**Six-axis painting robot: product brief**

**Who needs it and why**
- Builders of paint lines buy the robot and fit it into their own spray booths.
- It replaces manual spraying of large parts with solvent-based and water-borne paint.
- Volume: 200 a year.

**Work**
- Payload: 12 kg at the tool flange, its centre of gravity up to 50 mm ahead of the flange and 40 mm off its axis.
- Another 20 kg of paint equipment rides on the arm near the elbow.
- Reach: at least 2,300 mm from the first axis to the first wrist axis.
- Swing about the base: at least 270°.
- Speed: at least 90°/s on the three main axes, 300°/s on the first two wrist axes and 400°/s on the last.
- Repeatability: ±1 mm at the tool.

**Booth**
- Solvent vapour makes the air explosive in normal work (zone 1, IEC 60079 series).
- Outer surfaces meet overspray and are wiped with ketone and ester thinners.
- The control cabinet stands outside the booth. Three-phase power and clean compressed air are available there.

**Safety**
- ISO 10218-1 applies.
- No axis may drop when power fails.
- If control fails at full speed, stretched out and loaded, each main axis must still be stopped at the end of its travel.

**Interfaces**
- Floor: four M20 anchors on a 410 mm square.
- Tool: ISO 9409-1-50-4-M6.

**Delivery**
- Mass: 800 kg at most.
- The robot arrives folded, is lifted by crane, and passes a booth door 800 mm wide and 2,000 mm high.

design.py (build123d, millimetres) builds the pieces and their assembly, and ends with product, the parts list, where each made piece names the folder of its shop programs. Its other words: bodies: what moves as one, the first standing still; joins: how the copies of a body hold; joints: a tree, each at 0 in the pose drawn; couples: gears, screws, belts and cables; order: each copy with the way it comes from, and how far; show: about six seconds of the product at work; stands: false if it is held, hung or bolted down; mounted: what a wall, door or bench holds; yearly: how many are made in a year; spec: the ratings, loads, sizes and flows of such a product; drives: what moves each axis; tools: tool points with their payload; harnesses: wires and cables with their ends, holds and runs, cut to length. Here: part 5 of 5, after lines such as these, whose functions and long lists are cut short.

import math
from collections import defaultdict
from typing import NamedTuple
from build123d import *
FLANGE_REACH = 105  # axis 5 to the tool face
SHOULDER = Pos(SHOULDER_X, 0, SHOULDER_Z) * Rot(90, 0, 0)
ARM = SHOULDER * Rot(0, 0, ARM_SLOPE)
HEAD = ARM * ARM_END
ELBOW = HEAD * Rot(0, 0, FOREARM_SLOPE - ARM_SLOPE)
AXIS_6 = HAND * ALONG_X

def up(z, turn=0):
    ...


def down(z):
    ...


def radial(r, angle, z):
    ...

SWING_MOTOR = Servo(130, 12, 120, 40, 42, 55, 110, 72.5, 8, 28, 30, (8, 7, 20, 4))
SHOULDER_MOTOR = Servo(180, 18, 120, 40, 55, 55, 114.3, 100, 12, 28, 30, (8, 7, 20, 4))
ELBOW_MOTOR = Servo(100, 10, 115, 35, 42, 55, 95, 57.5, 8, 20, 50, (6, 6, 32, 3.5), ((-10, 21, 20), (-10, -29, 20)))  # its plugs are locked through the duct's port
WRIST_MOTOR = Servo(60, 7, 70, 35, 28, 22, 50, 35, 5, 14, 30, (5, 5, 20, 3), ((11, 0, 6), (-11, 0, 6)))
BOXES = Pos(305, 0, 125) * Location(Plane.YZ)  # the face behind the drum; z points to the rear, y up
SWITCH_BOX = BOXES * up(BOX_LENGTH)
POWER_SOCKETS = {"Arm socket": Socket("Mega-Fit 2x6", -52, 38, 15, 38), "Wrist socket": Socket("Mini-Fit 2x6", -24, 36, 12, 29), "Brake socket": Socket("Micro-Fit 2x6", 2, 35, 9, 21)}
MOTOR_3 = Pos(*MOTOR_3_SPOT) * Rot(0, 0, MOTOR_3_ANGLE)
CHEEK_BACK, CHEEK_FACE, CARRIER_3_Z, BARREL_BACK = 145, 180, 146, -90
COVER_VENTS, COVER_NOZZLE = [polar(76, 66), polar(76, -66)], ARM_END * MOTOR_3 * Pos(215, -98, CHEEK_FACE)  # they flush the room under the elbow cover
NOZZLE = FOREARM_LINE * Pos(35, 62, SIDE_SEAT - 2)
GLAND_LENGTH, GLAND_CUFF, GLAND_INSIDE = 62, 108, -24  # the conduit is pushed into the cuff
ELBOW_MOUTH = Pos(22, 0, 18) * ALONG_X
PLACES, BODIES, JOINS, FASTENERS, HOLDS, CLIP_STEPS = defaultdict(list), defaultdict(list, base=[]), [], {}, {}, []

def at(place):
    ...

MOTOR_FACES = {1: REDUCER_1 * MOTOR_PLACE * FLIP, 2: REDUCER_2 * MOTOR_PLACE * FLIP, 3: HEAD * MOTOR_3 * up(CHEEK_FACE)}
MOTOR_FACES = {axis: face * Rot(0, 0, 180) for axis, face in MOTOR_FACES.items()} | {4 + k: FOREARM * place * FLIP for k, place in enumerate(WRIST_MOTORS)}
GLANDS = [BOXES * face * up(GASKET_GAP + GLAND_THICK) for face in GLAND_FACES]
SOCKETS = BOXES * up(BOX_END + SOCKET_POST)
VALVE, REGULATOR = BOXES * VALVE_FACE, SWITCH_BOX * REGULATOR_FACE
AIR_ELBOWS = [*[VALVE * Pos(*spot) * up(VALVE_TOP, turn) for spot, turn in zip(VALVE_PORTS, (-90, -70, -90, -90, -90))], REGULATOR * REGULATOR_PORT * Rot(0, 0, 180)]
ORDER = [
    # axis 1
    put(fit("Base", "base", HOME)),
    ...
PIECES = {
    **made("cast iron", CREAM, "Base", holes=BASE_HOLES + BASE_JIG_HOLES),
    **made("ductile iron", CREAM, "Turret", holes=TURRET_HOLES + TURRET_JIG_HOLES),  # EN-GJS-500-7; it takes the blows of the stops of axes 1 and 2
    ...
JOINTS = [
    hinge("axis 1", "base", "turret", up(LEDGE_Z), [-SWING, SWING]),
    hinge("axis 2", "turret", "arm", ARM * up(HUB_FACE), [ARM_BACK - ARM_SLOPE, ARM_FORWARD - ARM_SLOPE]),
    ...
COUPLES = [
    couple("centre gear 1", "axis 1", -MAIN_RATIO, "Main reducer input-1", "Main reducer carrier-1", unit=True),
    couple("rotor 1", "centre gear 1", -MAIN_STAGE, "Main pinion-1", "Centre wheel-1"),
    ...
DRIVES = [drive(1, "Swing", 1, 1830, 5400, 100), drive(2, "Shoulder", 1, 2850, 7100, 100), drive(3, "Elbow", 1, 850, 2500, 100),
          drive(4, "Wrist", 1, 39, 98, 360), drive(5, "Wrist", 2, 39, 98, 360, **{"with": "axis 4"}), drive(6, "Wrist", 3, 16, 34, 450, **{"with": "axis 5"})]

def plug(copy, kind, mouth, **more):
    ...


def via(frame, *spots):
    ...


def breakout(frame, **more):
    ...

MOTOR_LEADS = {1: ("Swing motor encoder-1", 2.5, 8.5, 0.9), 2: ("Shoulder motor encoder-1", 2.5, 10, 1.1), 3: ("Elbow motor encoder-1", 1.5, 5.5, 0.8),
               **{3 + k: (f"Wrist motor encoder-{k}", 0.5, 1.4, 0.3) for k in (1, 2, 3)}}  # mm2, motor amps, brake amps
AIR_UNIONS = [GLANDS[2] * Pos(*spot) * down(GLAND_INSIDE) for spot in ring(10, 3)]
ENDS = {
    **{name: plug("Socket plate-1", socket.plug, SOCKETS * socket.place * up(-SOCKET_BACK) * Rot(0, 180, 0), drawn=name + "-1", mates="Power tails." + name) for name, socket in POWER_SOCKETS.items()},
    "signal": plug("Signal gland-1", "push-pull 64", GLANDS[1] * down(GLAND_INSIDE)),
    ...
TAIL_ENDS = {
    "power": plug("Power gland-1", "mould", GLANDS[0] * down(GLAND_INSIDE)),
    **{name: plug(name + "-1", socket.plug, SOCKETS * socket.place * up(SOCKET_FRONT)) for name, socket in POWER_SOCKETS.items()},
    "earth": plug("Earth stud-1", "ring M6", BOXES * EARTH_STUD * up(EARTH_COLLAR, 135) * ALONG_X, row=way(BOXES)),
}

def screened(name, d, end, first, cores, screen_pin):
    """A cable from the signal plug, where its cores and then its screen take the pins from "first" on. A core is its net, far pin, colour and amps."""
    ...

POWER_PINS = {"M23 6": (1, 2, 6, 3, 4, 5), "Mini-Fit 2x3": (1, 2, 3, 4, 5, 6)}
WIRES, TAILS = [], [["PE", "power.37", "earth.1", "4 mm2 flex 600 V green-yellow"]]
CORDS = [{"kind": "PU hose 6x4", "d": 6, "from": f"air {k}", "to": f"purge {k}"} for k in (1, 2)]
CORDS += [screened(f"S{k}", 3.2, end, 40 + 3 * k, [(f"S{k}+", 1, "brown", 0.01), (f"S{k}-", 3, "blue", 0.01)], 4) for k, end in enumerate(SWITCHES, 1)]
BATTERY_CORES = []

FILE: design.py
for axis, (copy, size, amps, brake) in MOTOR_LEADS.items():
    motor = (SWING_MOTOR, SHOULDER_MOTOR, ELBOW_MOTOR, WRIST_MOTOR)[min(axis, 4) - 1]
    for end, kind, socket in zip(("motor", "encoder"), ("M23 6", "M12 8") if axis < 4 else ("Mini-Fit 2x3", "Micro-Fit 2x4"), motor.sockets):
        ENDS[f"{end} {axis}"] = plug(copy, kind, MOTOR_FACES[axis] * socket, keyed="marker sleeve and lead length")
    cores = [("U", size, "brown", amps), ("V", size, "black", amps), ("W", size, "grey", amps), ("PE", size, "green-yellow", 0), ("BRAKE+", 0.5, "red", brake), ("BRAKE-", 0.5, "blue", brake)]
    for k, ((net, mm2, colour, load), pin) in enumerate(zip(cores, POWER_PINS[ENDS[f"motor {axis}"]["by"]]), 1):
        contact = f"Brake socket.{2 * axis - 6 + k}" if k > 4 else f"{'Arm' if axis < 4 else 'Wrist'} socket.{4 * ((axis - 1) % 3) + k}"
        TAILS.append([f"M{axis}_{net}", f"power.{6 * axis - 6 + k}", contact, f"{mm2} mm2 flex 600 V {colour}", load])
        WIRES.append([f"M{axis}_{net}", contact, f"motor {axis}.{pin}", *TAILS[-1][3:]])
    pairs = [(f"E{axis}_5V", 1, "red", 0.1), (f"E{axis}_0V", 2, "black", 0.1), (f"E{axis}_A", 3, "green", 0.02), (f"E{axis}_B", 4, "yellow", 0.02), (f"BAT{axis}", 5, "orange", 0.001), ("GND", 6, "white", 0.001)]
    CORDS.append(screened(f"E{axis}", 4, f"encoder {axis}", 7 * axis - 6, pairs, 8))
    BATTERY_CORES += [[net, str(7 * axis - 7 + pin), str(2 * axis - 6 + pin), colour, load] for net, pin, colour, load in pairs[4:]]
CORDS.append({"kind": "12x0.14 screened cable 600 V", "d": 6.3, "from": "signal", "to": "battery", "cores": BATTERY_CORES})  # its screen ends in the plug's shell

HOLDS |= {
    "switches": breakout(SWITCH_BOX * Pos(-5, 0, 30) * Rot(0, -105, 0)),
    "box": breakout(BOXES * Pos(-5, -5, -20) * Rot(-25, 0, 0) * Rot(0, 80, 0)),
    "port": breakout(HEAD * MOTOR_3 * Pos(-40, 0, -135) * Rot(0, 90, 0)),
    "turret": breakout(SHOULDER * Pos(240, -262, 135) * Rot(0, -115, 0)),
    "pear": breakout(SHOULDER * Pos(60, -212, 200) * Rot(0, 0, -20)),
    "wrist": breakout(ELBOW * Pos(146, 273, 35) * Rot(0, 90, 0)),
}


def tied(*run, cover="ties"):
    return {"via": list(run), "cover": cover}


# Three runs hang slack in their braid and twist in the bores of axes 1, 2 and 3. Their clips are closed with the axis at mid-travel,
# so they twist 150, 85 and 85 degrees each way. The clips stand far apart along each axis, so that 420, 325 and 275 mm of the runs lie along it:
# 360 degrees a metre at most, where the thickest cable, of 4 mm, bears 450.
RUNS = [
    *[[name, length, "box"] for name, length in zip(POWER_SOCKETS, (115, 100, 100))],
    ["signal", 140, "box"], ["air 1", 175, "box"], ["air 2", 185, "box"], ["signal", 210, *via(BOXES, (-20, -5, 80), (30, 20, 100)), "outflow"], ["signal", 150, "switches"],
    ["switches", 140, *via(SWITCH_BOX, (20, 35, 68)), "battery"], *[["switches", length, f"switch {k}"] for k, length in enumerate((115, 90, 115), 1)],
    tied("box", 215, "base"),
    tied("base", 590, [5, 0, 130], [0, 10, 420], "tunnel", cover="braid"),
    ["tunnel", 84, "turret"],
    *[tied("turret", length, [15, -175, 490], [38, -110, 495], [25, -50, 510], [0, -15, z], end) for end, length, z in (("motor 1", 320, 560), ("encoder 1", 360, 580))],
    ["turret", 140, "chamber"], ["chamber", 79, "pear"],
    *[tied("pear", length, *via(SHOULDER, (-50, -150, 280), (-55, -20, z)), end) for end, length, z in (("motor 2", 390, 320), ("encoder 2", 420, 340))],
    ["pear", 165, "shoulder"],
    tied("shoulder", 560, *via(SHOULDER, (0, 0, 180), (0, 0, -40)), "hub", cover="braid"),
    tied("hub", 330, *via(ARM, (205, -35, -50)), "shank 1", cover="braid"), tied("shank 1", 335, "shank 2", cover="braid"),
    ["shank 2", 670, *via(HEAD * MOTOR_3, (-40, -62, 30), (*COVER_VENTS[1], CHEEK_BACK - 15), (*COVER_VENTS[1], CHEEK_FACE + 20), (120, -80, CHEEK_FACE + 90)), "purge 2"],
    tied("shank 2", 235, *via(HEAD * MOTOR_3, (-80, 0, -40), (-42, 0, -90)), "port"),
    *[["port", length, *via(HEAD * MOTOR_3, (-15, y, -165)), end] for end, length, y in (("motor 3", 130, -12), ("encoder 3", 150, 16))],
    tied("port", 260, *via(HEAD * MOTOR_3, (0, 0, -225)), "duct"),
    tied("duct", 580, *via(HEAD, (-5, 0, -200), (0, 0, -70)), *via(ELBOW, (20, 20, 10), (100, 115, 55)), "elbow", cover="braid"),
    ["elbow", 63, "wrist"],
    *[["wrist", length, f"{end} {axis}"] for end, lengths in (("motor", (175, 95, 100)), ("encoder", (150, 108, 220))) for axis, length in enumerate(lengths, 4)],
    ["wrist", 195, "purge 1"], ["wrist", 155, "inflow"],
]


TAIL_RUNS = [["power", 42, "fan"], ["power", 145, *via(BOXES, (-70, 88, 35)), "earth"],
             *[["fan", length, *via(SOCKETS, (socket.x - 20, socket.y + y, z)), name] for (name, socket), (length, y, z) in zip(POWER_SOCKETS.items(), ((100, 0, 55), (135, 20, 58), (165, 25, 62)))]]


def pilot_hose(a, b, length):
    ends = {name: plug(f"Push-in elbow-{k}", "fitting", AIR_ELBOWS[k - 1] * ELBOW_MOUTH) for name, k in (("in", a), ("out", b))}
    return {"name": f"Pilot air {a}", "ends": ends, "runs": [["in", length, "out"]], "cables": [{"kind": "white PU hose 6x4", "d": 6, "from": "in", "to": "out"}]}


def conduit(name, gland, kind, d, length, bends, end):
    """A floor cable in its conduit; it goes on to the controller."""
    ends = {"robot": plug(f"{name} gland-1", "fitting" if name == "Air" else "mould", gland * up(GLAND_LENGTH)), "controller": {"by": "open", "at": end, "out": [0.55, 0.8, 0]}}
    return {"name": f"{name} conduit", "ends": ends, "runs": [tied("robot", length, *bends, "controller", cover="conduit 36")], "cables": [{"kind": kind, "d": d, "from": "robot", "to": "controller"}]}


PILOT_ENDS = {"in": plug("Air gland-1", "fitting", AIR_UNIONS[0]), "out": plug("Regulator-1", "fitting", REGULATOR * down(-11))}
HARNESSES = [
    {"name": "Arm", "after": "Push-in elbow-6", "ends": ENDS, "holds": HOLDS, "runs": RUNS, "wires": WIRES, "cables": CORDS},
    {"name": "Power tails", "after": "Push-in elbow-6", "ends": TAIL_ENDS, "holds": {"fan": breakout(BOXES * Pos(-98, 66, 82) * Rot(0, 0, -25) * Rot(0, -50, 0))}, "runs": TAIL_RUNS, "wires": TAILS},
    {"name": "Pilot air supply", "after": "Push-in elbow-6", "ends": PILOT_ENDS, "runs": [["in", 250, *via(SWITCH_BOX, (-55, -45, 6)), "out"]], "cables": [{"kind": "white PU hose 6x4", "d": 6, "from": "in", "to": "out"}]},
    pilot_hose(1, 3, 106), pilot_hose(2, 6, 100), pilot_hose(4, 5, 106),
    conduit("Power", GLANDS[0], "motor cable, 37 cores", 24, 745, [[325, -370, 140], [195, -600, 72]], [45, -838, 67]),
    conduit("Signal", GLANDS[1], "screened encoder cable, 17 screened pairs", 14, 740, [[335, -370, 78], [222, -610, 26]], [70, -850, 24]),
    conduit("Air", GLANDS[2], "twin PU hose, 12x8 for purge air and 6x4 for pilot air", 18, 725, [[305, -355, 26], [165, -590, 24]], [20, -825, 24]),
]

product = {
    "name": "Six-axis painting robot",
    "yearly": 200,
    "pieces": PIECES,
    "bodies": dict(BODIES),
    "joins": JOINS,
    "joints": JOINTS,
    "couples": COUPLES,
    "drives": DRIVES,
    "tools": [{"on": "Tool flange-1", "at": at(AXIS_6 * up(FLANGE_REACH)), "payload_kg": 12}],
    "harnesses": HARNESSES,
    "order": ORDER,
    "stands": False,
    "mounted": ["Base-1"],
    "spec": {"grams": 720000, "mates": [["Tool flange-1", "PCD 50"]],
             "flows": [{"of": "air", "bar": 0.05, "in": at(ELBOW * NOZZLE * radial(19, 0, 12)), "out": at(VALVE * up(5)), "bore": 8}]},
    "show": [
        {"move": {"axis 1": -30, "axis 2": 65, "axis 3": 95, "axis 4": 160, "axis 5": -30}, "seconds": 1.6},
        {"move": {"axis 1": 30, "axis 5": 30, "axis 6": 180}, "seconds": 1.4},
        {"move": {"axis 2": 80, "axis 3": 90, "axis 4": 140}, "seconds": 0.8},
        {"move": {"axis 1": -30, "axis 5": -30, "axis 6": -180}, "seconds": 1.4},
        {"move": {f"axis {k}": 0 for k in range(1, 7)}, "seconds": 1.6},
    ],
}
